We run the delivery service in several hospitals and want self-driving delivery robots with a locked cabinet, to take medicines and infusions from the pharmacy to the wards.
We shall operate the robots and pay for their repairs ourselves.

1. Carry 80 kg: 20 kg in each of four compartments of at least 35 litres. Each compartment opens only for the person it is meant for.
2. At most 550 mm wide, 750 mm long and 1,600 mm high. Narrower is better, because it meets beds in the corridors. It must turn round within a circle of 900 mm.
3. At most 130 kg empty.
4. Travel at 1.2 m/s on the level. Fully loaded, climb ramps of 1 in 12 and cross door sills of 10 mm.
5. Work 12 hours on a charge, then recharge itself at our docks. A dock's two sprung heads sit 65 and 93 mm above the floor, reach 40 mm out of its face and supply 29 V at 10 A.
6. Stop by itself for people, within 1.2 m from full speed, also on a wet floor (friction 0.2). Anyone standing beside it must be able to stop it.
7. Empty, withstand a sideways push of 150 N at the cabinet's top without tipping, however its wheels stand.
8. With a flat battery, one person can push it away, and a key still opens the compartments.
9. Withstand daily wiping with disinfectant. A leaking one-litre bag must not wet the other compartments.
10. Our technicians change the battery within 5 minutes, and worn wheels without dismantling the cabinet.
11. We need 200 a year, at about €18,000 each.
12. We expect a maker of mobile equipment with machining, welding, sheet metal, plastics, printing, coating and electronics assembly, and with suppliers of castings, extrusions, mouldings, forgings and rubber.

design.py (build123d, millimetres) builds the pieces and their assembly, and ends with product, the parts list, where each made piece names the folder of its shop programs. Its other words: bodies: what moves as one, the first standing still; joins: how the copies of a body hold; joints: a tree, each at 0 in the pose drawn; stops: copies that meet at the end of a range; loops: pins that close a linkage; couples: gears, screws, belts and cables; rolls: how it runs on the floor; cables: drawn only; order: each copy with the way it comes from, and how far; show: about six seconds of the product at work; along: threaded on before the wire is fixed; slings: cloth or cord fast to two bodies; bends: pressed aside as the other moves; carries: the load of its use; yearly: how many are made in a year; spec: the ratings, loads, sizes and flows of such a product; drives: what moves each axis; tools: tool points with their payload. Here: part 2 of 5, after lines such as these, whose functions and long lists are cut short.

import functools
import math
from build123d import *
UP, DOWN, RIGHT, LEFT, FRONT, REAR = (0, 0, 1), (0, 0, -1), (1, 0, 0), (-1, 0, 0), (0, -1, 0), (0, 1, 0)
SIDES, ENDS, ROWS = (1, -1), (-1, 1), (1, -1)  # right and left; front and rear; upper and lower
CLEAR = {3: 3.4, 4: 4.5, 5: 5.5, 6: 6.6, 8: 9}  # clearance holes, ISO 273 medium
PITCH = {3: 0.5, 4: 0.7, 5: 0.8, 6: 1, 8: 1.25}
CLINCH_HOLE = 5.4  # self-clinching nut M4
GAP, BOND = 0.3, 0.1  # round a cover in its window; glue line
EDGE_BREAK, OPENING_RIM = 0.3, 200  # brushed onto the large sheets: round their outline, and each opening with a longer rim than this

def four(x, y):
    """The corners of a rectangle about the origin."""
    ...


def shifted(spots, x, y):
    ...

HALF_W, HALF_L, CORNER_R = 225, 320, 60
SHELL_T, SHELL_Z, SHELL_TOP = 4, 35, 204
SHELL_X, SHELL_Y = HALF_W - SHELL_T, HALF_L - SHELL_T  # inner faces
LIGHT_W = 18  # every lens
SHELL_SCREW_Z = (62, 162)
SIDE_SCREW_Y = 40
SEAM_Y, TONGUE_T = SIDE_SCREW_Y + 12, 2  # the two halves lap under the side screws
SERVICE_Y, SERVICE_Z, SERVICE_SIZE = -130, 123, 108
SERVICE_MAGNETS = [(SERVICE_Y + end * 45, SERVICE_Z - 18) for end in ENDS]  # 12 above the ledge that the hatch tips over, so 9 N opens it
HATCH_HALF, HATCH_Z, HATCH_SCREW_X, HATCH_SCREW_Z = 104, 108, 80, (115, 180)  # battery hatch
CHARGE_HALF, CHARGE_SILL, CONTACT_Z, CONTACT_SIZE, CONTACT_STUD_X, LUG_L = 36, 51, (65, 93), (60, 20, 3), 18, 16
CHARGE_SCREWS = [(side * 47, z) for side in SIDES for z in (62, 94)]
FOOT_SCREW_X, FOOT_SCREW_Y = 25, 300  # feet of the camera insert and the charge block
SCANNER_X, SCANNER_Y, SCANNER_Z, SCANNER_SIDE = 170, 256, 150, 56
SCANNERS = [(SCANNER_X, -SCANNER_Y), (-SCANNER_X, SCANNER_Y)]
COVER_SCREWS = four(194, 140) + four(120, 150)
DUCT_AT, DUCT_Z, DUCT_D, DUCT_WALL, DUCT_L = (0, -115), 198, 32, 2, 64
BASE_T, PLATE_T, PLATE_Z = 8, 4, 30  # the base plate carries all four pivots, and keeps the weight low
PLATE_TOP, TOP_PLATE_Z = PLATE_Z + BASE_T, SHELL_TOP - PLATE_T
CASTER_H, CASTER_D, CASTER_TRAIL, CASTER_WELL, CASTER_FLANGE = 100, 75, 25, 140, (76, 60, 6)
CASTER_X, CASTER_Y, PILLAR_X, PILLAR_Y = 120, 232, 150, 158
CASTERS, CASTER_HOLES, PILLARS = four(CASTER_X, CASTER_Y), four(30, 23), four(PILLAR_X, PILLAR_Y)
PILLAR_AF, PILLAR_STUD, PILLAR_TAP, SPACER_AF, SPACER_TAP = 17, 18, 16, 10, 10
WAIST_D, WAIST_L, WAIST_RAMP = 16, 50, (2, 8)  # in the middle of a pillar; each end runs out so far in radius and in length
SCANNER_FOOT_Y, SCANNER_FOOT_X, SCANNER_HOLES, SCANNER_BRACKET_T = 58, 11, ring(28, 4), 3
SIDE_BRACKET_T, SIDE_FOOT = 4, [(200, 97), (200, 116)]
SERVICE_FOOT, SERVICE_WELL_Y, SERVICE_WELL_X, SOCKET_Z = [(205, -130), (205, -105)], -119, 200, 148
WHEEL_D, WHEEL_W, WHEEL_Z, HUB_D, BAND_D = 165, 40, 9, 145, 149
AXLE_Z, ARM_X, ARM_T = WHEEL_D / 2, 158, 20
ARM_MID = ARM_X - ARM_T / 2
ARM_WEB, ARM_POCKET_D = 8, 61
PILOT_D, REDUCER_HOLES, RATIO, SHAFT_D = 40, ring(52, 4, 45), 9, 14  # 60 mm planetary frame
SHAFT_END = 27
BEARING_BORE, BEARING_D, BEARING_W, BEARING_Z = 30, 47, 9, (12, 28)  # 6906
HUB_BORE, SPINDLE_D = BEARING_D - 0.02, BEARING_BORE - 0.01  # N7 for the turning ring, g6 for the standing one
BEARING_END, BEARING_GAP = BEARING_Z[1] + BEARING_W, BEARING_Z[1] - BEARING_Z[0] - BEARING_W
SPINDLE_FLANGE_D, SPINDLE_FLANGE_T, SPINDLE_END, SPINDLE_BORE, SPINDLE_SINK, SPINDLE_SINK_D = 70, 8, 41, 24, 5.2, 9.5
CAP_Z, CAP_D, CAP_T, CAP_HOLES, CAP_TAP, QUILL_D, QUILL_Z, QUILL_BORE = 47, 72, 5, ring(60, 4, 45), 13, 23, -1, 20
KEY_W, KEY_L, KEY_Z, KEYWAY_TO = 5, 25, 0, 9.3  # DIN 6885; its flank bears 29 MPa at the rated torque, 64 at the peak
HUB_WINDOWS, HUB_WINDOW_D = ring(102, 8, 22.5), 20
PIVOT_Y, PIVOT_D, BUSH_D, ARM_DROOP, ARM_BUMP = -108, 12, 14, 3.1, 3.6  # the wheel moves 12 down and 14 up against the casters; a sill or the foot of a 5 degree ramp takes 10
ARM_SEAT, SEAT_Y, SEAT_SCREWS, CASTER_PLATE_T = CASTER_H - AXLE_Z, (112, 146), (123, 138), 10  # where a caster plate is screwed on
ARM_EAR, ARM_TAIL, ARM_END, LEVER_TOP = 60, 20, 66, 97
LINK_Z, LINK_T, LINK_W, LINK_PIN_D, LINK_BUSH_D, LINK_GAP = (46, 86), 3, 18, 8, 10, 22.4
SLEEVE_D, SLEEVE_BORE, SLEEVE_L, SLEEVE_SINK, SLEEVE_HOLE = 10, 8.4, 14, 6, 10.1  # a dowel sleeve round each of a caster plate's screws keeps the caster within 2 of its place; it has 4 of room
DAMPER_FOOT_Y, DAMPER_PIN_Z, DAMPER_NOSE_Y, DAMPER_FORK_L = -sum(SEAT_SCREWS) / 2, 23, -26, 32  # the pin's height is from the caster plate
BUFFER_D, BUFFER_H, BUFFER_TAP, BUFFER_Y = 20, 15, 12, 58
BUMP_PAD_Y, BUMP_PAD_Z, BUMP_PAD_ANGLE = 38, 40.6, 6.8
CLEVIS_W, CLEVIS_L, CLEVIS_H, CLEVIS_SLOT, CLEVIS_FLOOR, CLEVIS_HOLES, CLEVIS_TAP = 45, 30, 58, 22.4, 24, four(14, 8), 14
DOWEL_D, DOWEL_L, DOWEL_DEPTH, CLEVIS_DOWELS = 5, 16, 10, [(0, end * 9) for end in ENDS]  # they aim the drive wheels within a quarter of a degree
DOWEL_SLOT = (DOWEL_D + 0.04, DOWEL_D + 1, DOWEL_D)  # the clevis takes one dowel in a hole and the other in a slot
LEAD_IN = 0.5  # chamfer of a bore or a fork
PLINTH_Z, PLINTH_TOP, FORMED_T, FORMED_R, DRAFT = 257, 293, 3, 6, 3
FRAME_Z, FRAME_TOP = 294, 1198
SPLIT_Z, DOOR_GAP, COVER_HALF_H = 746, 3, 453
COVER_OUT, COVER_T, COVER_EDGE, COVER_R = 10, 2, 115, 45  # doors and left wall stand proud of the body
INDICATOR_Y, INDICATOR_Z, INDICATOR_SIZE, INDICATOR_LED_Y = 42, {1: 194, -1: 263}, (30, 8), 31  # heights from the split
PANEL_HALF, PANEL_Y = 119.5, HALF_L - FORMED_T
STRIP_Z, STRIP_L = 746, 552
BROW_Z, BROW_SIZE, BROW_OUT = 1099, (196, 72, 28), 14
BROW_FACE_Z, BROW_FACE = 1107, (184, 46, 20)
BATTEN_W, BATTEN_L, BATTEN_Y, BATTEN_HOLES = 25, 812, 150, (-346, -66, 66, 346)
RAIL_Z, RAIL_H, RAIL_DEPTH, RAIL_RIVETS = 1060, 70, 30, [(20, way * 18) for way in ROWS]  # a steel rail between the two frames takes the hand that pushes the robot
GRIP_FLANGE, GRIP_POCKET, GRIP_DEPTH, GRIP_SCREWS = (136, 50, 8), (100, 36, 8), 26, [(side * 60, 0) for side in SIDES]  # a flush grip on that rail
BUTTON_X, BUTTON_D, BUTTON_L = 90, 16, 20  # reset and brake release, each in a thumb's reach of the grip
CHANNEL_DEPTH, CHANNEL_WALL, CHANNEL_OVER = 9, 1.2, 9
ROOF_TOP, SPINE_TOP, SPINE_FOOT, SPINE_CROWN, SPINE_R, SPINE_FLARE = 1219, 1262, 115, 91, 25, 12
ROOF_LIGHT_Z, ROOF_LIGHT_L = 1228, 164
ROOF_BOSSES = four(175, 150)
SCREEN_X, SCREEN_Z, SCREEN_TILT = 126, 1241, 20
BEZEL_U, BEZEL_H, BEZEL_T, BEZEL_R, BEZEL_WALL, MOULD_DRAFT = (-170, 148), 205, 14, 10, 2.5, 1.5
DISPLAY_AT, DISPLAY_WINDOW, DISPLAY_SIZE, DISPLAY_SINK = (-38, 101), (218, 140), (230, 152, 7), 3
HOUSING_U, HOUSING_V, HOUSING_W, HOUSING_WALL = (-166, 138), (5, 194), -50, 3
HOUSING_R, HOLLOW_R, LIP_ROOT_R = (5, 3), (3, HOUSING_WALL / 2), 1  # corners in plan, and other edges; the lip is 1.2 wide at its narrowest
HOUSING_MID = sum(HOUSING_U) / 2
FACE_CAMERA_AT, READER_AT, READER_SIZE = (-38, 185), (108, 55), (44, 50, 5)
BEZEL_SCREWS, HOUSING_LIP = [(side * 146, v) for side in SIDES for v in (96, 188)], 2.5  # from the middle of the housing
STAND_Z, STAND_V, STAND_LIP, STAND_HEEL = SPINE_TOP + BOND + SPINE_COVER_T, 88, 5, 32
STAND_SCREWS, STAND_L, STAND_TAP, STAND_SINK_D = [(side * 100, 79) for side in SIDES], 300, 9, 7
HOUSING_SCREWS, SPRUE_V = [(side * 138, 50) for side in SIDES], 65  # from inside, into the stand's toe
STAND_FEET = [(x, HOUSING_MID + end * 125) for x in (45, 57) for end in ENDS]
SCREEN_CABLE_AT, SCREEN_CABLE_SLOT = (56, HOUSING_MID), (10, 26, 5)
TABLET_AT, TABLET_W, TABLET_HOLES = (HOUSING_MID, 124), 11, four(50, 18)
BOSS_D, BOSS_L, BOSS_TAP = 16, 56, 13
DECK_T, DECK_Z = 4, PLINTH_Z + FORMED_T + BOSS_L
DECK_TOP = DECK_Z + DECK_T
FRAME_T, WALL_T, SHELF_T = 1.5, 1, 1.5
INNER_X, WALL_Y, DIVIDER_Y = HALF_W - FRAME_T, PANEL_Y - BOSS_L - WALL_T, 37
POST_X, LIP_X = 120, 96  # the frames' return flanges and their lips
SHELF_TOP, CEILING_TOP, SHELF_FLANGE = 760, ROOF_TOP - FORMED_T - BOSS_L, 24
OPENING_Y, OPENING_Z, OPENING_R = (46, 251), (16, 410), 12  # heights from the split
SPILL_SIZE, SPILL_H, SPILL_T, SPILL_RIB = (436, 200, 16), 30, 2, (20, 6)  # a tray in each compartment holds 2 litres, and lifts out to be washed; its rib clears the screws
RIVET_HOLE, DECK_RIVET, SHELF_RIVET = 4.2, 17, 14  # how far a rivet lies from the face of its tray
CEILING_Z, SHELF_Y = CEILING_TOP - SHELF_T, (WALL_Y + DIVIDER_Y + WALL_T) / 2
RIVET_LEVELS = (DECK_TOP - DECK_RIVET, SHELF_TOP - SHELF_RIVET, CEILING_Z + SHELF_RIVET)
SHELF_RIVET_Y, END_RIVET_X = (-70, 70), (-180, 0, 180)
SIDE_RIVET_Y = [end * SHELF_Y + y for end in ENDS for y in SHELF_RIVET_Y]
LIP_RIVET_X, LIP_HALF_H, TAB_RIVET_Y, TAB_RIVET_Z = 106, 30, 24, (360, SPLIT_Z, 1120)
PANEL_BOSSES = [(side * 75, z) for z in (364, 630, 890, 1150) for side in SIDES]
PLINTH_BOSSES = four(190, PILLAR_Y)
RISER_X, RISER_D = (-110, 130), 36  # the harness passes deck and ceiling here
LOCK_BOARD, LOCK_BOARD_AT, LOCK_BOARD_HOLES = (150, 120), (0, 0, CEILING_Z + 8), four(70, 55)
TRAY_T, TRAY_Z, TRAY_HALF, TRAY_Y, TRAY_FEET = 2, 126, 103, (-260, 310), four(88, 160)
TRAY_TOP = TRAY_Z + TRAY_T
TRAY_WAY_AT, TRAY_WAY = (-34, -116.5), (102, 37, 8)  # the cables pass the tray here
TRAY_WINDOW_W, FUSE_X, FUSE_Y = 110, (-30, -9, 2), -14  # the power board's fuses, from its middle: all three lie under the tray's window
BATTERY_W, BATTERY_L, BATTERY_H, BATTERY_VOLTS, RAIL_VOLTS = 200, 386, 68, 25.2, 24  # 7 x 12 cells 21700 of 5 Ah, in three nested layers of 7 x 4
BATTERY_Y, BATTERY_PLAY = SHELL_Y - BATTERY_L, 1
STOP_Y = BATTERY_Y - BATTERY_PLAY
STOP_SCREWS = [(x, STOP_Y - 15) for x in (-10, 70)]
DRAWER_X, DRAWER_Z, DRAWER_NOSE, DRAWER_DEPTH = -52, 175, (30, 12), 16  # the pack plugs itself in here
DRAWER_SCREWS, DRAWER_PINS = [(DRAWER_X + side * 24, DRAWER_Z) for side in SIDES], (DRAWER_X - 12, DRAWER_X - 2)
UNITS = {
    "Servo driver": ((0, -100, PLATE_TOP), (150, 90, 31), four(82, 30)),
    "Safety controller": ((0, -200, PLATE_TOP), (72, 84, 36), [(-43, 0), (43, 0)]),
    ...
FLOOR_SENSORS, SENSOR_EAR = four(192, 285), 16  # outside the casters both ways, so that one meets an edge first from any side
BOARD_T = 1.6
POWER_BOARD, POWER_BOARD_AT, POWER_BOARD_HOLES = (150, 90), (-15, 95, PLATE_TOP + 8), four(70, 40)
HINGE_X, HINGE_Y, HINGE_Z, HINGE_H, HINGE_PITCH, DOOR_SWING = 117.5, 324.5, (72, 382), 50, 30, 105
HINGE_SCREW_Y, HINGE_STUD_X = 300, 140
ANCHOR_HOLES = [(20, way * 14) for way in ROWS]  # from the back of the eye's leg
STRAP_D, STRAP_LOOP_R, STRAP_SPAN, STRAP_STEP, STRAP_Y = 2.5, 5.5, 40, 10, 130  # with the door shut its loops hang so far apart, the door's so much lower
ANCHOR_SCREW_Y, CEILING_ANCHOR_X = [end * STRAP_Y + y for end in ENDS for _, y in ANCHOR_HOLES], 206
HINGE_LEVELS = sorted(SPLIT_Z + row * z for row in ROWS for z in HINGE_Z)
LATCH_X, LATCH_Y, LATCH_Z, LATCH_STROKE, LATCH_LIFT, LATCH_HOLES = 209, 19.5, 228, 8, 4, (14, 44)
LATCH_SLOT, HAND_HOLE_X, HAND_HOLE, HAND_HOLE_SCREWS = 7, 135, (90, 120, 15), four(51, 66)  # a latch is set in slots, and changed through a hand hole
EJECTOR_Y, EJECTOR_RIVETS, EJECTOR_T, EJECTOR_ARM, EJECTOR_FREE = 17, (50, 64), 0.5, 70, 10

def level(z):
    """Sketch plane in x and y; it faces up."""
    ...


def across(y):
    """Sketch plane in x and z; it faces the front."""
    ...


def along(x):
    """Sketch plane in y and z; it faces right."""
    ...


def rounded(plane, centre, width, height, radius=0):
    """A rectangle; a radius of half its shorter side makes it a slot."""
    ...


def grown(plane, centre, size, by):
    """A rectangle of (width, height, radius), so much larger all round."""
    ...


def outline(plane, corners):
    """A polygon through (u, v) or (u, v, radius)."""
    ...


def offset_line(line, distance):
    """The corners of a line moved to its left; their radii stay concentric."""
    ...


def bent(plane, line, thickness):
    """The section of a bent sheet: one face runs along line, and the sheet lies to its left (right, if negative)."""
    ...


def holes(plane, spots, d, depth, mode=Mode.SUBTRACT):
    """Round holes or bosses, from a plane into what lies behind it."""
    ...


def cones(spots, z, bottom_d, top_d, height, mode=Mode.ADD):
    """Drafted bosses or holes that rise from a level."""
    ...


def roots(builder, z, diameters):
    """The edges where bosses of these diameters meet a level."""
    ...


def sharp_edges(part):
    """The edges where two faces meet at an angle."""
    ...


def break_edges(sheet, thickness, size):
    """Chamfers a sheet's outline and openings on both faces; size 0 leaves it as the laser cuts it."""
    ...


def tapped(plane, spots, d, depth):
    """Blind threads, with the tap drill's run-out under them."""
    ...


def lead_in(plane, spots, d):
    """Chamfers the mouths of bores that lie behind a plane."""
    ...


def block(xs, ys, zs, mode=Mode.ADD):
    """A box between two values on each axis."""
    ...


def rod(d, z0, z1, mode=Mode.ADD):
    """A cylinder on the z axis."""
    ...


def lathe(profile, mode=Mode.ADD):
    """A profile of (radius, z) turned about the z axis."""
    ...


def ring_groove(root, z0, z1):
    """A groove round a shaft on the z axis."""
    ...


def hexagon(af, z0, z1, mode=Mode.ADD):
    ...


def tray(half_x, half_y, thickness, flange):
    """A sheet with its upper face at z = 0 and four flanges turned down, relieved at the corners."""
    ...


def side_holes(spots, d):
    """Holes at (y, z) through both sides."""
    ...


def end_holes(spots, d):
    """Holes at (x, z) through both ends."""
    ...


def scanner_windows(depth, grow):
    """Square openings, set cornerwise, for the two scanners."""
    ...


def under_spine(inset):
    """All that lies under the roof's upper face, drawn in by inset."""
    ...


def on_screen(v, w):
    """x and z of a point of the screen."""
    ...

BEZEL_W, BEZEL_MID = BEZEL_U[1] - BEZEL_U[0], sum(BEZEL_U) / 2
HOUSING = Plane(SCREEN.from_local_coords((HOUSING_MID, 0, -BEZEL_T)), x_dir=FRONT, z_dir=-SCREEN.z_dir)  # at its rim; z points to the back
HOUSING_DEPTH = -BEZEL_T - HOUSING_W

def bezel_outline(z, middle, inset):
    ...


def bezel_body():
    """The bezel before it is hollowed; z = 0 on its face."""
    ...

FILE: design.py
def make_screen_bezel():
    inside, posts = level(-DISPLAY_SINK), shifted(BEZEL_SCREWS, HOUSING_MID, 0)
    post_z = HOUSING_LIP - BEZEL_T
    with BuildPart() as bezel:
        add(bezel_body())
        with BuildPart(mode=Mode.SUBTRACT) as hollow:
            extrude(bezel_outline(-BEZEL_T, BEZEL_MID, BEZEL_WALL), amount=BEZEL_T - DISPLAY_SINK, taper=MOULD_DRAFT)
            fillet(hollow.faces().sort_by(Axis.Z)[-1].edges(), 1)
        for centre, (width, height, _) in ((DISPLAY_AT, DISPLAY_SIZE), (READER_AT, READER_SIZE)):  # locating ribs
            extrude(rounded(inside, centre, width + 4, height + 4, 2) - rounded(inside, centre, width + 1, height + 1, 0.5), amount=-2.5)
        holes(inside, [FACE_CAMERA_AT], 9.2, 2.5, Mode.ADD)
        holes(level(0), [FACE_CAMERA_AT], 6.2, BEZEL_T)
        cones(posts, post_z, 5.8, 6.1, -DISPLAY_SINK - post_z)
        fillet(roots(bezel, -DISPLAY_SINK, (6.1, 9.2)), 0.6)
        cones(posts, post_z, 2.4, 2.2, -2.2 - post_z, Mode.SUBTRACT)
    return bezel.part


def housing_shape(inset):
    """The housing's outside or its hollow; the lower edge follows the spine."""
    width, height = HOUSING_U[1] - HOUSING_U[0], HOUSING_V[1] - HOUSING_V[0]
    rim_z, (radius, edge_r) = (-HOUSING_LIP, HOLLOW_R) if inset else (0, HOUSING_R)
    spine = HOUSING.to_local_coords(under_spine(SPINE_TOP - STAND_Z - 0.5 - inset))
    with BuildPart() as shape:
        extrude(rounded(level(rim_z), (0, sum(HOUSING_V) / 2), width - 2 * inset, height - 2 * inset, radius), amount=HOUSING_DEPTH - inset - rim_z, taper=1)
        extrude(spine, amount=HALF_L, both=True, mode=Mode.SUBTRACT)
        fillet([edge for edge in sharp_edges(shape.part) if edge.center().Z > rim_z + 0.1], edge_r)
    return shape.part


def housing_body():
    """The outside with its lip, and the wells of the bezel's screws."""
    seat = HOUSING_WALL - HOUSING_LIP
    with BuildPart() as body:
        add(housing_shape(0))
        extrude(bezel_outline(0, HOUSING_MID - BEZEL_MID, BEZEL_WALL + GAP), amount=-HOUSING_LIP)
        fillet(body.faces().filter_by(Plane.XY).sort_by(Axis.Z)[1].inner_wires()[0].edges(), LIP_ROOT_R)
        cones(BEZEL_SCREWS, seat, 6.2, 7, HOUSING_DEPTH - seat, Mode.SUBTRACT)
    return body.part


def make_screen_housing():
    back, floor, tablet = level(HOUSING_DEPTH), HOUSING_DEPTH - HOUSING_WALL, shifted(TABLET_HOLES, 0, TABLET_AT[1])
    with BuildPart() as housing:
        add(housing_body())
        with BuildPart(mode=Mode.SUBTRACT):
            add(housing_shape(HOUSING_WALL))
            cones(BEZEL_SCREWS, -HOUSING_LIP, 9.8, 10.6, HOUSING_DEPTH, Mode.SUBTRACT)
        holes(back, BEZEL_SCREWS, 3.2, HOUSING_DEPTH + HOUSING_LIP)
        cones(STAND_SCREWS, floor - 4, 7.8, 8, 4)
        holes(back, STAND_SCREWS, 4, HOUSING_WALL + 4)
        holes(back, HOUSING_SCREWS, CLEAR[4], HOUSING_WALL)
        cones(tablet, HOUSING_DEPTH - TABLET_W, 5.8, 6.1, TABLET_W - HOUSING_WALL)
        fillet(roots(housing, floor, (6.1, 8)), 1)
        holes(level(floor + 0.6), tablet, 2.3, TABLET_W - HOUSING_WALL + 0.6)
        with BuildSketch(back) as vents:
            with Locations((0, 168)):
                with GridLocations(66, 5, 4, 7):
                    SlotOverall(62, 2.5)
        extrude(vents.sketch, amount=-HOUSING_WALL, mode=Mode.SUBTRACT)
        extrude(rounded(back, (0, 71), SCREEN_CABLE_SLOT[1], 28, 4), amount=-HOUSING_WALL, mode=Mode.SUBTRACT)  # cable way
    return housing.part


def stand_section():
    """Between the spine and the housing's back."""
    top, lip = on_screen(STAND_V, HOUSING_W), on_screen(STAND_V, HOUSING_W - STAND_LIP)
    toe = top[0] + (top[1] - STAND_Z) * math.tan(math.radians(SCREEN_TILT))
    relief = [on_screen(SPRUE_V + v, HOUSING_W - w) for v, w in ((-9, 0), (-7, 1), (7, 1), (9, 0))]  # clears the housing's sprue
    return outline(across(HOUSING_MID), [(STAND_HEEL, STAND_Z), (toe, STAND_Z), *relief, top, lip, (lip[0], STAND_Z + 20, 30), (STAND_HEEL, STAND_Z + 2)])


def make_screen_stand():
    with BuildPart() as stand:
        extrude(stand_section(), amount=STAND_L / 2, both=True)
        holes(HOUSING.offset(HOUSING_DEPTH), STAND_SCREWS, CLEAR[3], -20)
        holes(HOUSING.offset(HOUSING_DEPTH + STAND_LIP), STAND_SCREWS, STAND_SINK_D, -20)
        tapped(-HOUSING.offset(HOUSING_DEPTH), [(u, -v) for u, v in HOUSING_SCREWS], 4, STAND_TAP)
        tapped(Plane((0, 0, STAND_Z), x_dir=RIGHT, z_dir=DOWN), [(x, -y) for x, y in STAND_FEET], 4, STAND_TAP)
        extrude(rounded(level(STAND_Z), SCREEN_CABLE_AT, *SCREEN_CABLE_SLOT), amount=55, mode=Mode.SUBTRACT)
    return stand.part


# ---- Chassis


def unit_holes(z):
    """Fixing holes of the cased units that stand at this height."""
    return [spot for (x, y, base), _, ears in UNITS.values() if base == z for spot in shifted(ears, x, y)]


PIVOTS = four(ARM_MID, -PIVOT_Y)  # the swing arms', then the levers'
CLEVIS_SCREWS, DOWELS = ([spot for pivot in PIVOTS for spot in shifted(spots, *pivot)] for spots in (CLEVIS_HOLES, CLEVIS_DOWELS))
FOOT_SCREWS = four(FOOT_SCREW_X, FOOT_SCREW_Y) + SERVICE_FOOT
SIDE_FEET = [(side * x, y) for side in SIDES for x, y in SIDE_FOOT]
SENSOR_SCREWS = [(x, y - math.copysign(SENSOR_EAR, y)) for x, y in FLOOR_SENSORS]
SCANNER_FEET = [(x + side * SCANNER_FOOT_X, y - math.copysign(SCANNER_FOOT_Y, y)) for x, y in SCANNERS for side in SIDES]
TRAY_SCREWS = unit_holes(TRAY_TOP) + STOP_SCREWS
POWER_BOARD_FEET = shifted(POWER_BOARD_HOLES, *POWER_BOARD_AT[:2])


def make_base_plate(edge_break=EDGE_BREAK):
    x, y, radius, top = SHELL_X - 0.5, SHELL_Y - 0.5, CORNER_R - SHELL_T - 0.5, level(BASE_T)
    wheel_x, arm_x = ARM_X + 4, ARM_X - ARM_T - 6
    notch = [(x, -AXLE_Z, 2), (wheel_x, -AXLE_Z, 5), (wheel_x, -46, 5), (arm_x, -46, 5)]
    right = [(x, -y, radius), *notch, *[(u, -v, r) for u, v, r in notch[::-1]], (x, y, radius)]
    with BuildPart() as plate:
        extrude(outline(level(0), [*right, *[(-u, -v, r) for u, v, r in right]]), amount=BASE_T)
        holes(top, CASTERS, CASTER_WELL, BASE_T)
        holes(top, FLOOR_SENSORS, 12, BASE_T)
        holes(top, PILLARS, CLEAR[8], BASE_T)
        holes(top, CLEVIS_SCREWS, CLEAR[6], BASE_T)
        holes(top, DOWELS, DOWEL_D, BASE_T)
        holes(top, FOOT_SCREWS + TRAY_FEET, CLEAR[4], BASE_T)
        holes(top, unit_holes(PLATE_TOP) + SIDE_FEET + SENSOR_SCREWS, 4, BASE_T)
        holes(top, POWER_BOARD_FEET, 3, BASE_T)
        break_edges(plate, BASE_T, edge_break)
    return plate.part


def make_caster_plate():
    """As it lies at the right rear, reaching round the pillar; turned over, it serves the corners of the other hand. z = 0 in its middle."""
    (width, length, _), half, top = CASTER_FLANGE, CASTER_PLATE_T / 2, level(CASTER_PLATE_T / 2)
    inside, outside, end, neck, past = CASTER_X - width / 2, CASTER_X + width / 2, CASTER_Y + length / 2 + 3, (96, PILLAR_X - 13), PILLAR_Y + 13
    corners = [
        (neck[1] - 12, SEAT_Y[0], 8), (outside + 3, SEAT_Y[0], 3), (outside + 3, SEAT_Y[1] + 1, 2), (neck[1], SEAT_Y[1] + 1, 5), (neck[1], past, 5), (outside + 3, past + 14, 8),
        (outside + 3, end, 8), (inside - 3, end, 8), (inside - 3, past + 26, 10), (neck[0], past, 10), (neck[0], SEAT_Y[1] - 6, 10),
    ]
    with BuildPart() as plate:
        extrude(outline(level(0), corners), amount=half, both=True)
        holes(top, [(ARM_MID, y) for y in SEAT_SCREWS], SLEEVE_HOLE, CASTER_PLATE_T)
        holes(top, shifted(CASTER_HOLES, CASTER_X, CASTER_Y), 6, CASTER_PLATE_T)
    return plate.part


def make_top_plate():
    top = level(PLATE_T)
    with BuildPart() as plate:
        extrude(rounded(level(0), (0, 0), 404, 496, 30), amount=PLATE_T)
        scanner_windows(PLATE_T, 4)
        for y, length in ((100, 110), (-25, 100), (-195, 50)):
            extrude(rounded(level(0), (0, y), 180, length, 20), amount=PLATE_T, mode=Mode.SUBTRACT)
        holes(top, PILLARS, CLEAR[8], PLATE_T)
        holes(top, [DUCT_AT], DUCT_D + 1, PLATE_T)
        holes(top, SCANNER_FEET, 4, PLATE_T)
        holes(top, COVER_SCREWS, 3, PLATE_T)
    return plate.part


SPACER_L, PILLAR_L, POST_L = TRAY_Z - PLATE_TOP, TOP_PLATE_Z - PLATE_TOP, DECK_Z - SHELL_TOP
RELIEF_W = 2.5


def hex_bar(af, z0, z1):
    """Hexagon bar with its corners turned off at both ends."""
    hexagon(af, z0, z1)
    r, c = af / 2 - 0.3, af / 4
    lathe([(0, z0), (r, z0), (r + c, z0 + c), (r + c, z1 - c), (r, z1), (0, z1)], Mode.INTERSECT)


def stud(d, z0, z1):
    """A threaded end from a shoulder at z0, with relief and chamfer."""
    way, root = math.copysign(1, z1 - z0), d / 2 - 0.75 * PITCH[d]
    lathe([(0, z0), (root, z0), (root, z0 + way * RELIEF_W), (d / 2, z0 + way * RELIEF_W), (d / 2, z1 - way), (d / 2 - 1, z1), (0, z1)])


def make_column(af, length, d, depth):
    """Hexagon bar, tapped at both ends."""
    with BuildPart() as column:
        hex_bar(af, 0, length)
        tapped(level(length), [(0, 0)], d, depth)
        tapped(-level(0), [(0, 0)], d, depth)
    return column.part


def make_spacer():
    return make_column(SPACER_AF, SPACER_L, 4, SPACER_TAP)


PILLAR_WAIST = [(WAIST_D / 2 + r, PILLAR_L / 2 + way * (WAIST_L / 2 + z)) for way in ROWS for r, z in (WAIST_RAMP, (0, 0))[::way]]


def make_pillar():
    """Its hexagon may stand at any angle, so it is turned round where the caster plate and the damper fork swing past."""
    with BuildPart() as pillar:
        add(make_column(PILLAR_AF, PILLAR_L, 8, PILLAR_TAP))
        lathe(PILLAR_WAIST, Mode.SUBTRACT)
    return pillar.part


def make_post():
    with BuildPart() as post:
        hex_bar(PILLAR_AF, 0, POST_L)
        stud(8, 0, -PILLAR_STUD)
        tapped(level(POST_L), [(0, 0)], 8, PILLAR_TAP)
    return post.part


def make_cable_duct():
    with BuildPart() as duct:
        rod(DUCT_D, 0, DUCT_L)
        rod(DUCT_D - 2 * DUCT_WALL, 0, DUCT_L, Mode.SUBTRACT)
    return duct.part


def make_scanner_bracket():
    """It hangs from the top plate; z = 0 under the scanner's middle."""
    t, height, web = SCANNER_BRACKET_T, TOP_PLATE_Z - SCANNER_Z, 41
    with BuildPart() as bracket:
        extrude(bent(along(0), [(SCANNER_FOOT_Y + 9, height), (web, height, 2 * t), (web, 0, t), (-24, 0)], t), amount=20, both=True)
        holes(level(0), SCANNER_HOLES, CLEAR[3], t)
        holes(level(height), [(side * SCANNER_FOOT_X, SCANNER_FOOT_Y) for side in SIDES], CLEAR[4], t)
    return bracket.part


def make_side_bracket(side):
    """Reaches round the wheel to the shell's side screws; z = 0 on the base plate."""
    t, x, (low, high) = SIDE_BRACKET_T, side * (SHELL_X - TONGUE_T), (z - PLATE_TOP for z in SHELL_SCREW_Z)
    y0, y1, foot = SIDE_SCREW_Y - 12, SIDE_FOOT[1][1] + 9, SIDE_FOOT[0][1] - 9
    web = [(y0, 2 * t + 3, 4), (foot, 2 * t + 3), (foot, 2 * t), (y1, 2 * t), (y1, 42, 4), (y0 + 26, 56, 15), (y0 + 26, high + 10, 4), (y0, high + 10, 4)]
    with BuildPart() as bracket:
        extrude(outline(along(x), web), amount=-side * t)
        extrude(bent(across(y1), [(x - side * 31, 0), (x, 0, 2 * t), (x, 20)], side * t), amount=y1 - foot)
        holes(along(x), [(SIDE_SCREW_Y, low), (SIDE_SCREW_Y, high)], 4, side * t)
        holes(level(t), [(side * u, v) for u, v in SIDE_FOOT], CLEAR[4], t)
    return bracket.part


def make_right_side_bracket():
    return make_side_bracket(1)


def make_left_side_bracket():
    return make_side_bracket(-1)


def make_battery_tray():
    t, (front, rear) = TRAY_T, TRAY_Y
    with BuildPart() as sheet:
        extrude(bent(across(rear - 8), [(-TRAY_HALF, 24), (-TRAY_HALF, 0, 2 * t), (TRAY_HALF, 0, 2 * t), (TRAY_HALF, 24)], t), amount=rear - 8 - front)
        extrude(bent(along(0), [(rear, HATCH_Z - TRAY_Z), (rear, t, 2 * t), (rear - 20, t)], t), amount=TRAY_HALF - 10, both=True)
        extrude(rounded(level(0), TRAY_WAY_AT, *TRAY_WAY), amount=t, mode=Mode.SUBTRACT)
        for y, length in ((80, 130), (220, 110)):  # over the power board's fuses, and over the contactor
            extrude(rounded(level(0), (0, y), TRAY_WINDOW_W, length, 20), amount=t, mode=Mode.SUBTRACT)
        holes(level(t), TRAY_FEET, CLEAR[4], t)
        holes(level(t), TRAY_SCREWS, CLINCH_HOLE, t)
        holes(across(rear - t), [(side * HATCH_SCREW_X, HATCH_SCREW_Z[0] - TRAY_Z) for side in SIDES], CLINCH_HOLE, t)
    return sheet.part


def make_battery_stop():
    """The pack slides under its lip; y = 0 on the face toward the pack."""
    t, lip = TRAY_T, BATTERY_H + BATTERY_PLAY
    with BuildPart() as stop:
        extrude(bent(along(0), [(-23, 0), (0, 0, 2 * t), (0, lip, t), (16, lip)], t), amount=86, both=True)
        holes(level(t), [(x, y - STOP_Y) for x, y in STOP_SCREWS], CLEAR[4], t)
        extrude(rounded(across(0), (DRAWER_X, DRAWER_Z - TRAY_TOP), DRAWER_NOSE[0] + 2, DRAWER_NOSE[1] + 2, 2), amount=t, mode=Mode.SUBTRACT)
        holes(across(-t), shifted(DRAWER_SCREWS, 0, -TRAY_TOP), 4, t)
    return stop.part


def make_charge_block():
    """y = 0 is the inside of the shell."""
    top = HATCH_Z - GAP
    with BuildPart() as holder:
        extrude(rounded(across(0), (0, (PLATE_TOP + top) / 2), 116, top - PLATE_TOP, 3), amount=6)
        extrude(rounded(across(0), (0, (CHARGE_SILL + HATCH_Z) / 2), 2 * (CHARGE_HALF - GAP), top - CHARGE_SILL - GAP, 3), amount=-SHELL_T)
        block((-38, 38), (-26, 0), (PLATE_TOP, PLATE_TOP + 11))
        for z in CONTACT_Z:
            extrude(rounded(across(SHELL_T), (0, z), CONTACT_SIZE[0] + 0.6, CONTACT_SIZE[1] + 0.6, 4), amount=2, mode=Mode.SUBTRACT)
        holes(across(-6), [(side * CONTACT_STUD_X, z) for side in SIDES for z in CONTACT_Z], CLEAR[4], 10)
        holes(across(-6), CHARGE_SCREWS, 4, 6)
        holes(level(PLATE_TOP + 11), [(side * FOOT_SCREW_X, FOOT_SCREW_Y - SHELL_Y) for side in SIDES], 5, 11)
    return holder.part


def make_charging_contact():
    length, width, thickness = CONTACT_SIZE
    with BuildPart() as contact:
        extrude(rounded(level(0), (0, 0), length, width, 4), amount=thickness)
        holes(level(thickness), [(side * CONTACT_STUD_X, 0) for side in SIDES], 4, thickness)
    return contact.part


def make_service_box():
    """Behind the service hatch, which tips out when its lower edge is pushed; x = 0 is the inside of the shell."""
    tip = (SERVICE_Y, SERVICE_Z - SERVICE_SIZE / 2 + 11.5)
    floor, top, socket = SERVICE_WELL_X - SHELL_X, SERVICE_Z + SERVICE_SIZE / 2 + 5, (SERVICE_WELL_Y, SOCKET_Z)
    with BuildPart() as box:
        extrude(rounded(along(0), (SERVICE_Y, (PLATE_TOP + top) / 2), SERVICE_SIZE + 12, top - PLATE_TOP, 3), amount=-3)
        extrude(rounded(along(0), socket, 48, 48, 10), amount=floor - 3)
        block((-24, 0), (SERVICE_WELL_Y - 21, SERVICE_WELL_Y + 24), (PLATE_TOP, PLATE_TOP + 11))
        holes(along(0), SERVICE_MAGNETS, 13, 8, Mode.ADD)
        extrude(rounded(along(0), tip, SERVICE_SIZE + 8, 31, 3), amount=-7)
        extrude(rounded(along(0), tip, SERVICE_SIZE + 2, 25, 1), amount=-4, mode=Mode.SUBTRACT)
        extrude(rounded(along(0), socket, 42, 42, 7), amount=floor, mode=Mode.SUBTRACT)
        holes(along(0), SERVICE_MAGNETS, 8.8, 3.1)
        holes(along(0), SERVICE_MAGNETS, 8.2, 6.2)
        holes(along(floor), [socket], 16.4, 3)
        holes(level(PLATE_TOP + 11), shifted(SERVICE_FOOT, -SHELL_X, 0), 5, 11)
    return box.part


def make_board(size, fixing):
    with BuildPart() as board:
        extrude(rounded(level(0), (0, 0), *size, 3), amount=BOARD_T)
        holes(level(BOARD_T), fixing, 3.2, BOARD_T)
    return board.part


def make_power_board():
    return make_board(POWER_BOARD, POWER_BOARD_HOLES)


def make_lock_board():
    return make_board(LOCK_BOARD, LOCK_BOARD_HOLES)


# ---- Suspension and drive units

ARM_BORES = [((PIVOT_Y, 0), BUSH_D), *(((0, way * LINK_Z[0]), LINK_BUSH_D) for way in ROWS)]
LEVER_BORES = [((-PIVOT_Y, 0), BUSH_D), ((0, LINK_Z[1]), LINK_BUSH_D)]


def arm_outline(plane):
    """Seat, ear and tail, alike above and below, so that one arm serves both sides."""
    half = [(-SEAT_Y[1], ARM_SEAT, 2), (-75, ARM_SEAT, 15), (0, ARM_EAR, 12), (ARM_EAR - ARM_TAIL, ARM_TAIL, 15), (ARM_END, ARM_TAIL, 2)]
    return outline(plane, [*half, *[(u, -v, r) for u, v, r in half[::-1]]])


def lever_outline(plane):
    """From the seat of its caster plate it reaches over the swing arm's tail and its bump buffer."""
    front, chin = ARM_END + 8, LINK_Z[1] - 14
    pad = [(front, BUMP_PAD_Z + (front - BUMP_PAD_Y) * math.tan(math.radians(BUMP_PAD_ANGLE)), 8), (BUMP_PAD_Y, BUMP_PAD_Z, 6)]
    return outline(plane, [
        (SEAT_Y[1], -ARM_SEAT, 2), (front, -ARM_SEAT, 8), *pad, (12, chin, 15), (-14, chin, 6), (-14, LEVER_TOP, 6), (ARM_END, LEVER_TOP, 15), (SEAT_Y[0] - 8, ARM_SEAT, 15), (SEAT_Y[1], ARM_SEAT, 2),
    ])


def bush_bores(bores):
    for spot, d in bores:
        holes(level(0), [spot], d, ARM_T)
        lead_in(level(0), [spot], d)
        lead_in(-level(-ARM_T), [(spot[0], -spot[1])], d)


def make_swing_arm():
    with BuildPart() as arm:
        extrude(arm_outline(level(0)), amount=-ARM_T)
        rod(PILOT_D, 0, -ARM_T, Mode.SUBTRACT)
        rod(ARM_POCKET_D, -ARM_WEB, -ARM_T, Mode.SUBTRACT)
        lead_in(level(0), [(0, 0)], PILOT_D)
        lead_in(-level(-ARM_WEB), [(0, 0)], PILOT_D)
        holes(level(0), REDUCER_HOLES, CLEAR[5], ARM_T)
        bush_bores(ARM_BORES)
        screws = [(-y, -ARM_T / 2) for y in SEAT_SCREWS]
        holes(across(-ARM_SEAT), screws, 8, 2 * ARM_SEAT)
        for way in ROWS:
            holes(across(way * ARM_SEAT), screws, SLEEVE_D, -way * SLEEVE_SINK)
        tapped(across(-ARM_TAIL), [(BUFFER_Y, -ARM_T / 2)], 6, BUFFER_TAP)
        tapped(-across(ARM_TAIL), [(BUFFER_Y, ARM_T / 2)], 6, BUFFER_TAP)
    return arm.part


def make_caster_lever():
    with BuildPart() as lever:
        extrude(lever_outline(level(0)), amount=-ARM_T)
        bush_bores(LEVER_BORES)
        screws = [(y, -ARM_T / 2) for y in SEAT_SCREWS]
        holes(across(-ARM_SEAT), screws, 8, 2 * ARM_SEAT)
        holes(across(ARM_SEAT), screws, SLEEVE_D, -SLEEVE_SINK)
    return lever.part


def make_link():
    """One of the two cheeks of a link; its nose takes the damper."""
    low, high = LINK_Z
    eyes = [(0, low), (0, high), (DAMPER_NOSE_Y, high)]
    with BuildPart() as link:
        with BuildSketch():
            Polygon(*eyes, align=None)
            offset(amount=LINK_W / 2)
        extrude(amount=LINK_T)
        holes(level(LINK_T), eyes, LINK_PIN_D, LINK_T)
    return link.part


def make_damper_fork():
    """It stands on a front caster plate, under that plate's two screws."""
    half, end, top = LINK_GAP / 2 + LINK_T, DAMPER_FORK_L / 2, DAMPER_PIN_Z + LINK_W / 2
    with BuildPart() as fork:
        extrude(bent(across(0), [(-half, top), (-half, 0, 2 * LINK_T), (half, 0, 2 * LINK_T), (half, top)], LINK_T), amount=end, both=True)
        extrude(outline(along(0), [(-end, 0), (end, 0), (end, top, 12), (-end, top, 12)]), amount=half, both=True, mode=Mode.INTERSECT)
        holes(along(half), [(0, DAMPER_PIN_Z)], LINK_PIN_D, 2 * half)
        holes(level(LINK_T), [(0, y + DAMPER_FOOT_Y) for y in SEAT_SCREWS], CLEAR[8], LINK_T)
    return fork.part


CLEVIS_PIN_Z, CLEVIS_SET_X, FORK_LEAD_IN = AXLE_Z - PLATE_TOP, (CLEVIS_W + CLEVIS_SLOT) / 4, 1


def make_clevis():
    slot, mouth = CLEVIS_SLOT / 2, CLEVIS_SLOT / 2 + FORK_LEAD_IN
    half = [(slot, CLEVIS_FLOOR), (slot, CLEVIS_H - FORK_LEAD_IN), (mouth, CLEVIS_H)]
    with BuildPart() as clevis:
        block((-CLEVIS_W / 2, CLEVIS_W / 2), (-CLEVIS_L / 2, CLEVIS_L / 2), (0, CLEVIS_H))
        extrude(outline(across(0), [*half, *[(-x, z) for x, z in half[::-1]]]), amount=CLEVIS_L, both=True, mode=Mode.SUBTRACT)
        holes(along(CLEVIS_W), [(0, CLEVIS_PIN_Z)], PIVOT_D, 2 * CLEVIS_W)
        lead_in(along(CLEVIS_W / 2), [(0, CLEVIS_PIN_Z)], PIVOT_D)
        holes(level(CLEVIS_H), [(CLEVIS_SET_X, 0)], 5, CLEVIS_H - CLEVIS_PIN_Z)
        tapped(-level(0), CLEVIS_HOLES, 6, CLEVIS_TAP)
        holes(-level(0), CLEVIS_DOWELS[:1], DOWEL_D, DOWEL_DEPTH)
        holes(-level(0), CLEVIS_DOWELS[:1], DOWEL_D - 0.2, DOWEL_DEPTH + 1)
        lead_in(-level(0), CLEVIS_DOWELS[:1], DOWEL_D)
        extrude(rounded(-level(0), CLEVIS_DOWELS[1], *DOWEL_SLOT), amount=-DOWEL_DEPTH, mode=Mode.SUBTRACT)
    return clevis.part


# Pins: diameter, length, head, and the groove of a DIN 6799 clip: where it begins, its diameter and width
PIN_HEAD_T = 3
PIVOT_PIN = (PIVOT_D - 0.04, CLEVIS_W + 5, 16, CLEVIS_W + 0.3, 9, 1.2)
LINK_PIN = (LINK_PIN_D - 0.04, LINK_GAP + 2 * LINK_T + 3, 12, LINK_GAP + 2 * LINK_T + 0.2, 6, 0.8)


def make_pin(d, length, head, groove, groove_d, groove_w):
    """z = 0 under its head."""
    with BuildPart() as pin:
        lathe([(0, PIN_HEAD_T), (head / 2 - 0.5, PIN_HEAD_T), (head / 2, PIN_HEAD_T - 0.5), (head / 2, 0), (d / 2, 0), (d / 2, LEAD_IN - length), (d / 2 - LEAD_IN, -length), (0, -length)])
        ring_groove(groove_d, -groove, -groove - groove_w)
    return pin.part


def make_pivot_pin():
    return make_pin(*PIVOT_PIN)


def make_link_pin():
    return make_pin(*LINK_PIN)


SPINDLE_OUTSIDE = [(PILOT_D / 2 - 0.52, -4), (PILOT_D / 2 - 0.02, -3.5), (PILOT_D / 2 - 0.02, 0), (SPINDLE_FLANGE_D / 2, 0), (SPINDLE_FLANGE_D / 2, SPINDLE_FLANGE_T), (17, SPINDLE_FLANGE_T), (17, BEARING_Z[0]), (SPINDLE_D / 2, BEARING_Z[0]), (SPINDLE_D / 2, SPINDLE_END - 0.8), (SPINDLE_D / 2 - 0.8, SPINDLE_END)]
CIRCLIP_GROOVE, CIRCLIP_W = 28.6, 1.6  # DIN 471, size 30

def make_spindle():
    with BuildPart() as spindle:
        lathe([(SPINDLE_BORE / 2, -4), *SPINDLE_OUTSIDE, (SPINDLE_BORE / 2, SPINDLE_END)])
        ring_groove(CIRCLIP_GROOVE, BEARING_END, BEARING_END + CIRCLIP_W)
        holes(level(SPINDLE_FLANGE_T), REDUCER_HOLES, CLEAR[5], SPINDLE_FLANGE_T)
        holes(level(SPINDLE_FLANGE_T), REDUCER_HOLES, SPINDLE_SINK_D, SPINDLE_SINK)
    return spindle.part


WHEEL_END, HUB_R = WHEEL_Z + WHEEL_W, HUB_D / 2 - 0.04  # bonded in the tyre's band with retaining compound
HUB_INSIDE = [(66, WHEEL_END), (66, CAP_Z), (HUB_BORE / 2 + 0.6, CAP_Z), (HUB_BORE / 2, CAP_Z - 0.6), (HUB_BORE / 2, BEARING_Z[0]), (21.5, BEARING_Z[0]), (21.5, WHEEL_Z)]


def make_wheel_hub():
    with BuildPart() as hub:
        lathe([*HUB_INSIDE, (HUB_R - 1, WHEEL_Z), (HUB_R, WHEEL_Z + 1), (HUB_R, WHEEL_END - 1), (HUB_R - 1, WHEEL_END)])
        holes(level(CAP_Z), HUB_WINDOWS, HUB_WINDOW_D, WHEEL_W)
        tapped(level(CAP_Z), CAP_HOLES, 5, CAP_TAP)
    return hub.part


CAP_END, SPIGOT_Z = CAP_Z + CAP_T, BEARING_END + BEARING_GAP + 0.1
CAP_OUTSIDE = [(QUILL_D / 2 - 0.5, QUILL_Z), (QUILL_D / 2, QUILL_Z + 0.5), (QUILL_D / 2, SPIGOT_Z), (BEARING_D / 2 - 0.55, SPIGOT_Z), (BEARING_D / 2 - 0.05, SPIGOT_Z + 0.5), (BEARING_D / 2 - 0.05, CAP_Z), (CAP_D / 2, CAP_Z), (CAP_D / 2, CAP_END)]
QUILL_FLOOR = SHAFT_END + 1  # where the drilled relief begins


def make_drive_cap():
    """Its quill reaches through the spindle to the reducer's keyed shaft; its spigot shuts the bearings in."""
    cone = (QUILL_BORE - SHAFT_D) / 2 * math.tan(math.radians(31))
    with BuildPart() as cap:
        lathe([*CAP_OUTSIDE, (QUILL_BORE / 2, CAP_END), (QUILL_BORE / 2, QUILL_FLOOR), (SHAFT_D / 2, QUILL_FLOOR - cone), (SHAFT_D / 2, QUILL_Z + LEAD_IN), (SHAFT_D / 2 + LEAD_IN, QUILL_Z)])
        block((0, KEYWAY_TO), (-KEY_W / 2, KEY_W / 2), (QUILL_Z, QUILL_FLOOR), Mode.SUBTRACT)
        holes(level(CAP_END), CAP_HOLES, CLEAR[5], CAP_T)
    return cap.part


INNER_SPACER, OUTER_SPACER = (34, BEARING_BORE + 0.2), (BEARING_D - 0.2, 43)


def make_sleeve(outside, inside, length):
    with BuildPart() as sleeve:
        rod(outside, 0, length)
        rod(inside, 0, length, Mode.SUBTRACT)
    return sleeve.part


def make_inner_spacer():
    return make_sleeve(*INNER_SPACER, BEARING_GAP)


def make_outer_spacer():
    return make_sleeve(*OUTER_SPACER, BEARING_GAP)


# ---- Carcass


def make_deck():
    """z = 0 is the floor of the lower compartments."""
    with BuildPart() as deck:
        tray(INNER_X, WALL_Y, DECK_T, DECK_TOP - FRAME_Z)
        side_holes([(y, -DECK_RIVET) for y in SIDE_RIVET_Y], RIVET_HOLE)
        end_holes([(x, -DECK_RIVET) for x in END_RIVET_X], RIVET_HOLE)
        holes(level(0), PILLARS, CLEAR[8], DECK_T)
        holes(level(0), PLINTH_BOSSES, CLEAR[4], DECK_T)
        holes(level(0), [(RISER_X[0], 0)], RISER_D, DECK_T)
    return deck.part


def make_shelf():
    with BuildPart() as shelf:
        tray(INNER_X, WALL_Y - SHELF_Y, SHELF_T, SHELF_FLANGE)
        side_holes([(y, -SHELF_RIVET) for y in SHELF_RIVET_Y], RIVET_HOLE)
        for side in SIDES:  # for a strap's anchor; the rear shelf is the front one turned half round
            holes(along(side * INNER_X), [(SHELF_Y - STRAP_Y + y, -SHELF_RIVET) for _, y in ANCHOR_HOLES], CLEAR[4], side * SHELF_T)
        end_holes([(x, -SHELF_RIVET) for x in END_RIVET_X], RIVET_HOLE)
    return shelf.part


def spill_body(inset, past=0):
    """The spill tray upside down, as it is formed, from its rim."""
    (length, width, radius), (half, height), top = SPILL_SIZE, SPILL_RIB, SPILL_H
    side, blend = inset - past * math.tan(math.radians(DRAFT)), 2 * FORMED_R
    floor = [(width, top), (half + 2 * height, top, blend), (half, top - height, blend)]
    floor = offset_line([*floor, *[(-y, *rest) for y, *rest in floor[::-1]]], inset)
    with BuildPart() as body:
        extrude(rounded(level(-past), (0, 0), length - 2 * side, width - 2 * side, radius - side), amount=top + past + 1, taper=DRAFT)
        extrude(outline(along(0), [*floor, (-width, -top), (width, -top)]), amount=length, both=True, mode=Mode.INTERSECT)
        ends = body.faces().filter_by(lambda face: abs(face.normal_at().Z) < 0.1).edges()
        fillet([edge for edge in ends if edge.bounding_box().min.Z > top / 2], FORMED_R - inset)
    return body.part


def make_spill_tray():
    with BuildPart() as spill:
        add(spill_body(0))
        add(spill_body(SPILL_T, 1), mode=Mode.SUBTRACT)
    return spill.part


def make_ceiling():
    """It lies turned over about x, with its flanges up, and carries the lock board."""
    with BuildPart() as ceiling:
        tray(INNER_X, WALL_Y, SHELF_T, SHELF_FLANGE)
        side_holes([(y, -SHELF_RIVET) for y in SIDE_RIVET_Y], RIVET_HOLE)
        end_holes([(x, -SHELF_RIVET) for x in END_RIVET_X], RIVET_HOLE)
        holes(level(0), ROOF_BOSSES, CLEAR[4], SHELF_T)
        holes(level(0), LOCK_BOARD_HOLES, 4.2, SHELF_T)
        holes(level(0), [(x, -y) for x, y in unit_holes(CEILING_TOP)], 4, SHELF_T)
        holes(level(0), [(CEILING_ANCHOR_X - ANCHOR_HOLES[0][0], y) for y in ANCHOR_SCREW_Y], CLEAR[4], SHELF_T)
        holes(level(0), [(x, 0) for x in RISER_X], RISER_D, SHELF_T)
    return ceiling.part


def make_end_wall():
    """z = 0 is its inner face, and y the height."""
    top, face = CEILING_Z + SHELF_FLANGE, level(WALL_T)
    with BuildPart() as wall:
        extrude(rounded(level(0), (0, (FRAME_Z + top) / 2), 2 * INNER_X - 1, top - FRAME_Z, 3), amount=WALL_T)
        holes(face, [(x, z) for x in END_RIVET_X for z in RIVET_LEVELS] + [(side * LIP_RIVET_X, z) for side in SIDES for z in HINGE_LEVELS], RIVET_HOLE, WALL_T)
        holes(face, PANEL_BOSSES, CLEAR[4], WALL_T)
    return wall.part


LATCH_LEVELS = [SPLIT_Z + row * LATCH_Z + LATCH_LIFT for row in ROWS]  # the latches' lower faces
HAND_HOLES = [(HAND_HOLE_X, z + 7) for z in LATCH_LEVELS]
LATCH_COVER_SCREWS = [spot for hole in HAND_HOLES for spot in shifted(HAND_HOLE_SCREWS, *hole)]


def make_divider(end):
    """One wall of the centre upright; it carries two latches."""
    y, tab, bend = end * (DIVIDER_Y + WALL_T), 15, 2 * WALL_T
    line = [(INNER_X, end * (TAB_RIVET_Y - 9)), (INNER_X, y, bend), (-INNER_X, y, bend), (-INNER_X, end * (TAB_RIVET_Y - 9))]
    with BuildPart() as divider:
        block((0.5 - INNER_X, INNER_X - 0.5), (end * DIVIDER_Y, y), (DECK_TOP, CEILING_Z))
        for z in TAB_RIVET_Z:
            for side in SIDES:
                block((side * (INNER_X - bend - 2), side * HALF_W), (0, 2 * y), (z - tab - 2, z + tab + 2), Mode.SUBTRACT)
            extrude(bent(level(z), line, end * WALL_T), amount=tab, both=True)
        side_holes([(end * TAB_RIVET_Y, z) for z in TAB_RIVET_Z], RIVET_HOLE)
        end_holes([(x, RIVET_LEVELS[1]) for x in END_RIVET_X], RIVET_HOLE)
        for z in (z + up for z in LATCH_LEVELS for up in LATCH_HOLES):
            extrude(rounded(across(y), (LATCH_X, z), LATCH_SLOT, CLEAR[4], CLEAR[4] / 2), amount=end * WALL_T, mode=Mode.SUBTRACT)
    return divider.part


def make_front_divider():
    with BuildPart() as divider:
        add(make_divider(-1))
        for centre in HAND_HOLES:
            extrude(rounded(across(-DIVIDER_Y), centre, *HAND_HOLE), amount=WALL_T, mode=Mode.SUBTRACT)
        end_holes(LATCH_COVER_SCREWS, CLINCH_HOLE)
    return divider.part


def make_latch_cover():
    with BuildPart() as cover:
        extrude(rounded(level(0), (0, 0), HAND_HOLE[0] + 26, HAND_HOLE[1] + 26, 7), amount=WALL_T)
        holes(level(WALL_T), HAND_HOLE_SCREWS, CLEAR[4], WALL_T)
    return cover.part


def make_rear_divider():
    return make_divider(1)


def side_frame():
    """A side of the cabinet, rolled round both corners and folded back; a lip ties it to the end wall behind each hinge."""
    lip = WALL_Y + WALL_T + FRAME_T
    front = [(LIP_X, -lip), (POST_X, -lip, FRAME_T), (POST_X, -HALF_L, 2 * FRAME_T), (HALF_W, -HALF_L, CORNER_R)]
    extrude(bent(level(FRAME_Z), [*front, *[(x, -y, *r) for x, y, *r in front[::-1]]], FRAME_T), amount=FRAME_TOP - GAP - FRAME_Z)
    edges = [FRAME_Z, *(z + way * LIP_HALF_H for z in HINGE_LEVELS for way in (-1, 1)), FRAME_TOP]
    for span in zip(edges[::2], edges[1::2]):
        block((0, POST_X + 5), (-lip - 4, lip + 4), span, Mode.SUBTRACT)
    side_holes([(y, z) for y in SIDE_RIVET_Y for z in RIVET_LEVELS] + [(end * TAB_RIVET_Y, z) for end in ENDS for z in TAB_RIVET_Z], RIVET_HOLE)
    holes(across(-lip), [(LIP_RIVET_X, z) for z in HINGE_LEVELS], RIVET_HOLE, 2 * lip)


def opening(plane, centre, grow):
    return rounded(plane, centre, OPENING_Y[1] - OPENING_Y[0] + 2 * grow, OPENING_Z[1] - OPENING_Z[0] + 2 * grow, OPENING_R + grow)


DOORS = [(end, row) for row in ROWS for end in ENDS]  # doors 01 to 04


def by_door(y, z):
    """A place at each of the four doors, from the middle of the side."""
    return [(end * y, SPLIT_Z + row * z) for end, row in DOORS]


OPENINGS = by_door(sum(OPENING_Y) / 2, sum(OPENING_Z) / 2)
INDICATOR_LEDS = [(end * INDICATOR_LED_Y, SPLIT_Z + row * INDICATOR_Z[row]) for end, row in DOORS]
EJECTOR_HOLES = [spot for z in EJECTOR_RIVETS for spot in by_door(EJECTOR_Y, z)]
HINGE_HOLES = [(end * HINGE_SCREW_Y, z + way * HINGE_PITCH / 2) for end in ENDS for z in HINGE_LEVELS for way in ROWS]
RAIL_HOLES = [(PANEL_Y - depth, RAIL_Z + z) for depth, z in RAIL_RIVETS]


def make_door_frame(edge_break=EDGE_BREAK):
    face = along(HALF_W)
    with BuildPart() as frame:
        side_frame()
        for centre in OPENINGS:
            extrude(opening(face, centre, 0), amount=-FRAME_T, mode=Mode.SUBTRACT)
        for centre in by_door(21, LATCH_Z):
            extrude(rounded(face, centre, 32, 10, 2), amount=-FRAME_T, mode=Mode.SUBTRACT)
        holes(face, INDICATOR_LEDS, 5.2, FRAME_T)
        holes(face, EJECTOR_HOLES, 3.2, FRAME_T)
        holes(along(POST_X + FRAME_T), HINGE_HOLES, CLINCH_HOLE, FRAME_T)
        holes(along(POST_X + FRAME_T), RAIL_HOLES, RIVET_HOLE, FRAME_T)
        holes(face, [(y, RIVET_LEVELS[1]) for y in ANCHOR_SCREW_Y], CLEAR[4], FRAME_T)
        break_edges(frame, FRAME_T, edge_break)
    return frame.part


def make_wall_frame(edge_break=EDGE_BREAK):
    """Turned half round, it is the back of the compartments."""
    with BuildPart() as frame:
        side_frame()
        holes(along(HALF_W), [(end * BATTEN_Y, SPLIT_Z + z) for end in ENDS for z in BATTEN_HOLES], CLEAR[4], FRAME_T)
        holes(along(POST_X + FRAME_T), [(-y, z) for y, z in RAIL_HOLES], RIVET_HOLE, FRAME_T)
        break_edges(frame, FRAME_T, edge_break)
    return frame.part


def make_push_rail():
    """z = 0 is its face, on which the grip and the rear panel lie; the buttons' nuts stand in its two holes."""
    with BuildPart() as rail:
        tray(POST_X, RAIL_H / 2, FRAME_T, RAIL_DEPTH)
        side_holes([(y, -depth) for depth, y in RAIL_RIVETS], RIVET_HOLE)
        extrude(grown(level(0), (0, 0), GRIP_POCKET, 1), amount=-FRAME_T, mode=Mode.SUBTRACT)
        holes(level(0), GRIP_SCREWS, CLINCH_HOLE, FRAME_T)
        holes(level(0), [(side * BUTTON_X, 0) for side in SIDES], BUTTON_D + 12, FRAME_T)
    return rail.part


BATTEN_T = COVER_OUT - COVER_T


def make_batten():
    with BuildPart() as batten:
        block((-BATTEN_W / 2, BATTEN_W / 2), (-BATTEN_L / 2, BATTEN_L / 2), (0, BATTEN_T))
        holes(level(BATTEN_T), [(0, z) for z in BATTEN_HOLES], 4, BATTEN_T)
    return batten.part


def make_cover_boss():
    """Bonded into a formed cover; z = 0 is its free end."""
    with BuildPart() as boss:
        rod(BOSS_D, 0, -BOSS_L)
        tapped(level(0), [(0, 0)], 4, BOSS_TAP)
    return boss.part


def channel_section():
    """Corners of the extruded channel behind a lens; its lips lie at 0."""
    inner, w = LIGHT_W / 2 - 2, CHANNEL_WALL
    half = [(inner + 8, 0), (inner + 8, -w), (inner + w, -w), (inner + w, -CHANNEL_DEPTH - w)]
    return [(inner, 0), *half, *[(-u, v) for u, v in half[::-1]], (-inner, 0), (-inner, -CHANNEL_DEPTH), (inner, -CHANNEL_DEPTH)]


def make_channel(length):
    with BuildPart() as channel:
        extrude(outline(along(0), channel_section()), amount=length / 2 + CHANNEL_OVER, both=True)
    return channel.part


def make_strip_channel():
    return make_channel(STRIP_L)


def make_roof_channel():
    return make_channel(ROOF_LIGHT_L)


def brow_eye():
    """The brow camera's face, parallel to the brow's lower bevel, as the front panel is drawn."""
    low, high = Vector(0, BROW_Z - BROW_SIZE[1] / 2, FORMED_T), Vector(0, BROW_FACE_Z - BROW_FACE[1] / 2, FORMED_T + BROW_OUT)
    return Plane((low + high) / 2, x_dir=RIGHT, z_dir=Vector(RIGHT).cross(high - low)).offset(-5)
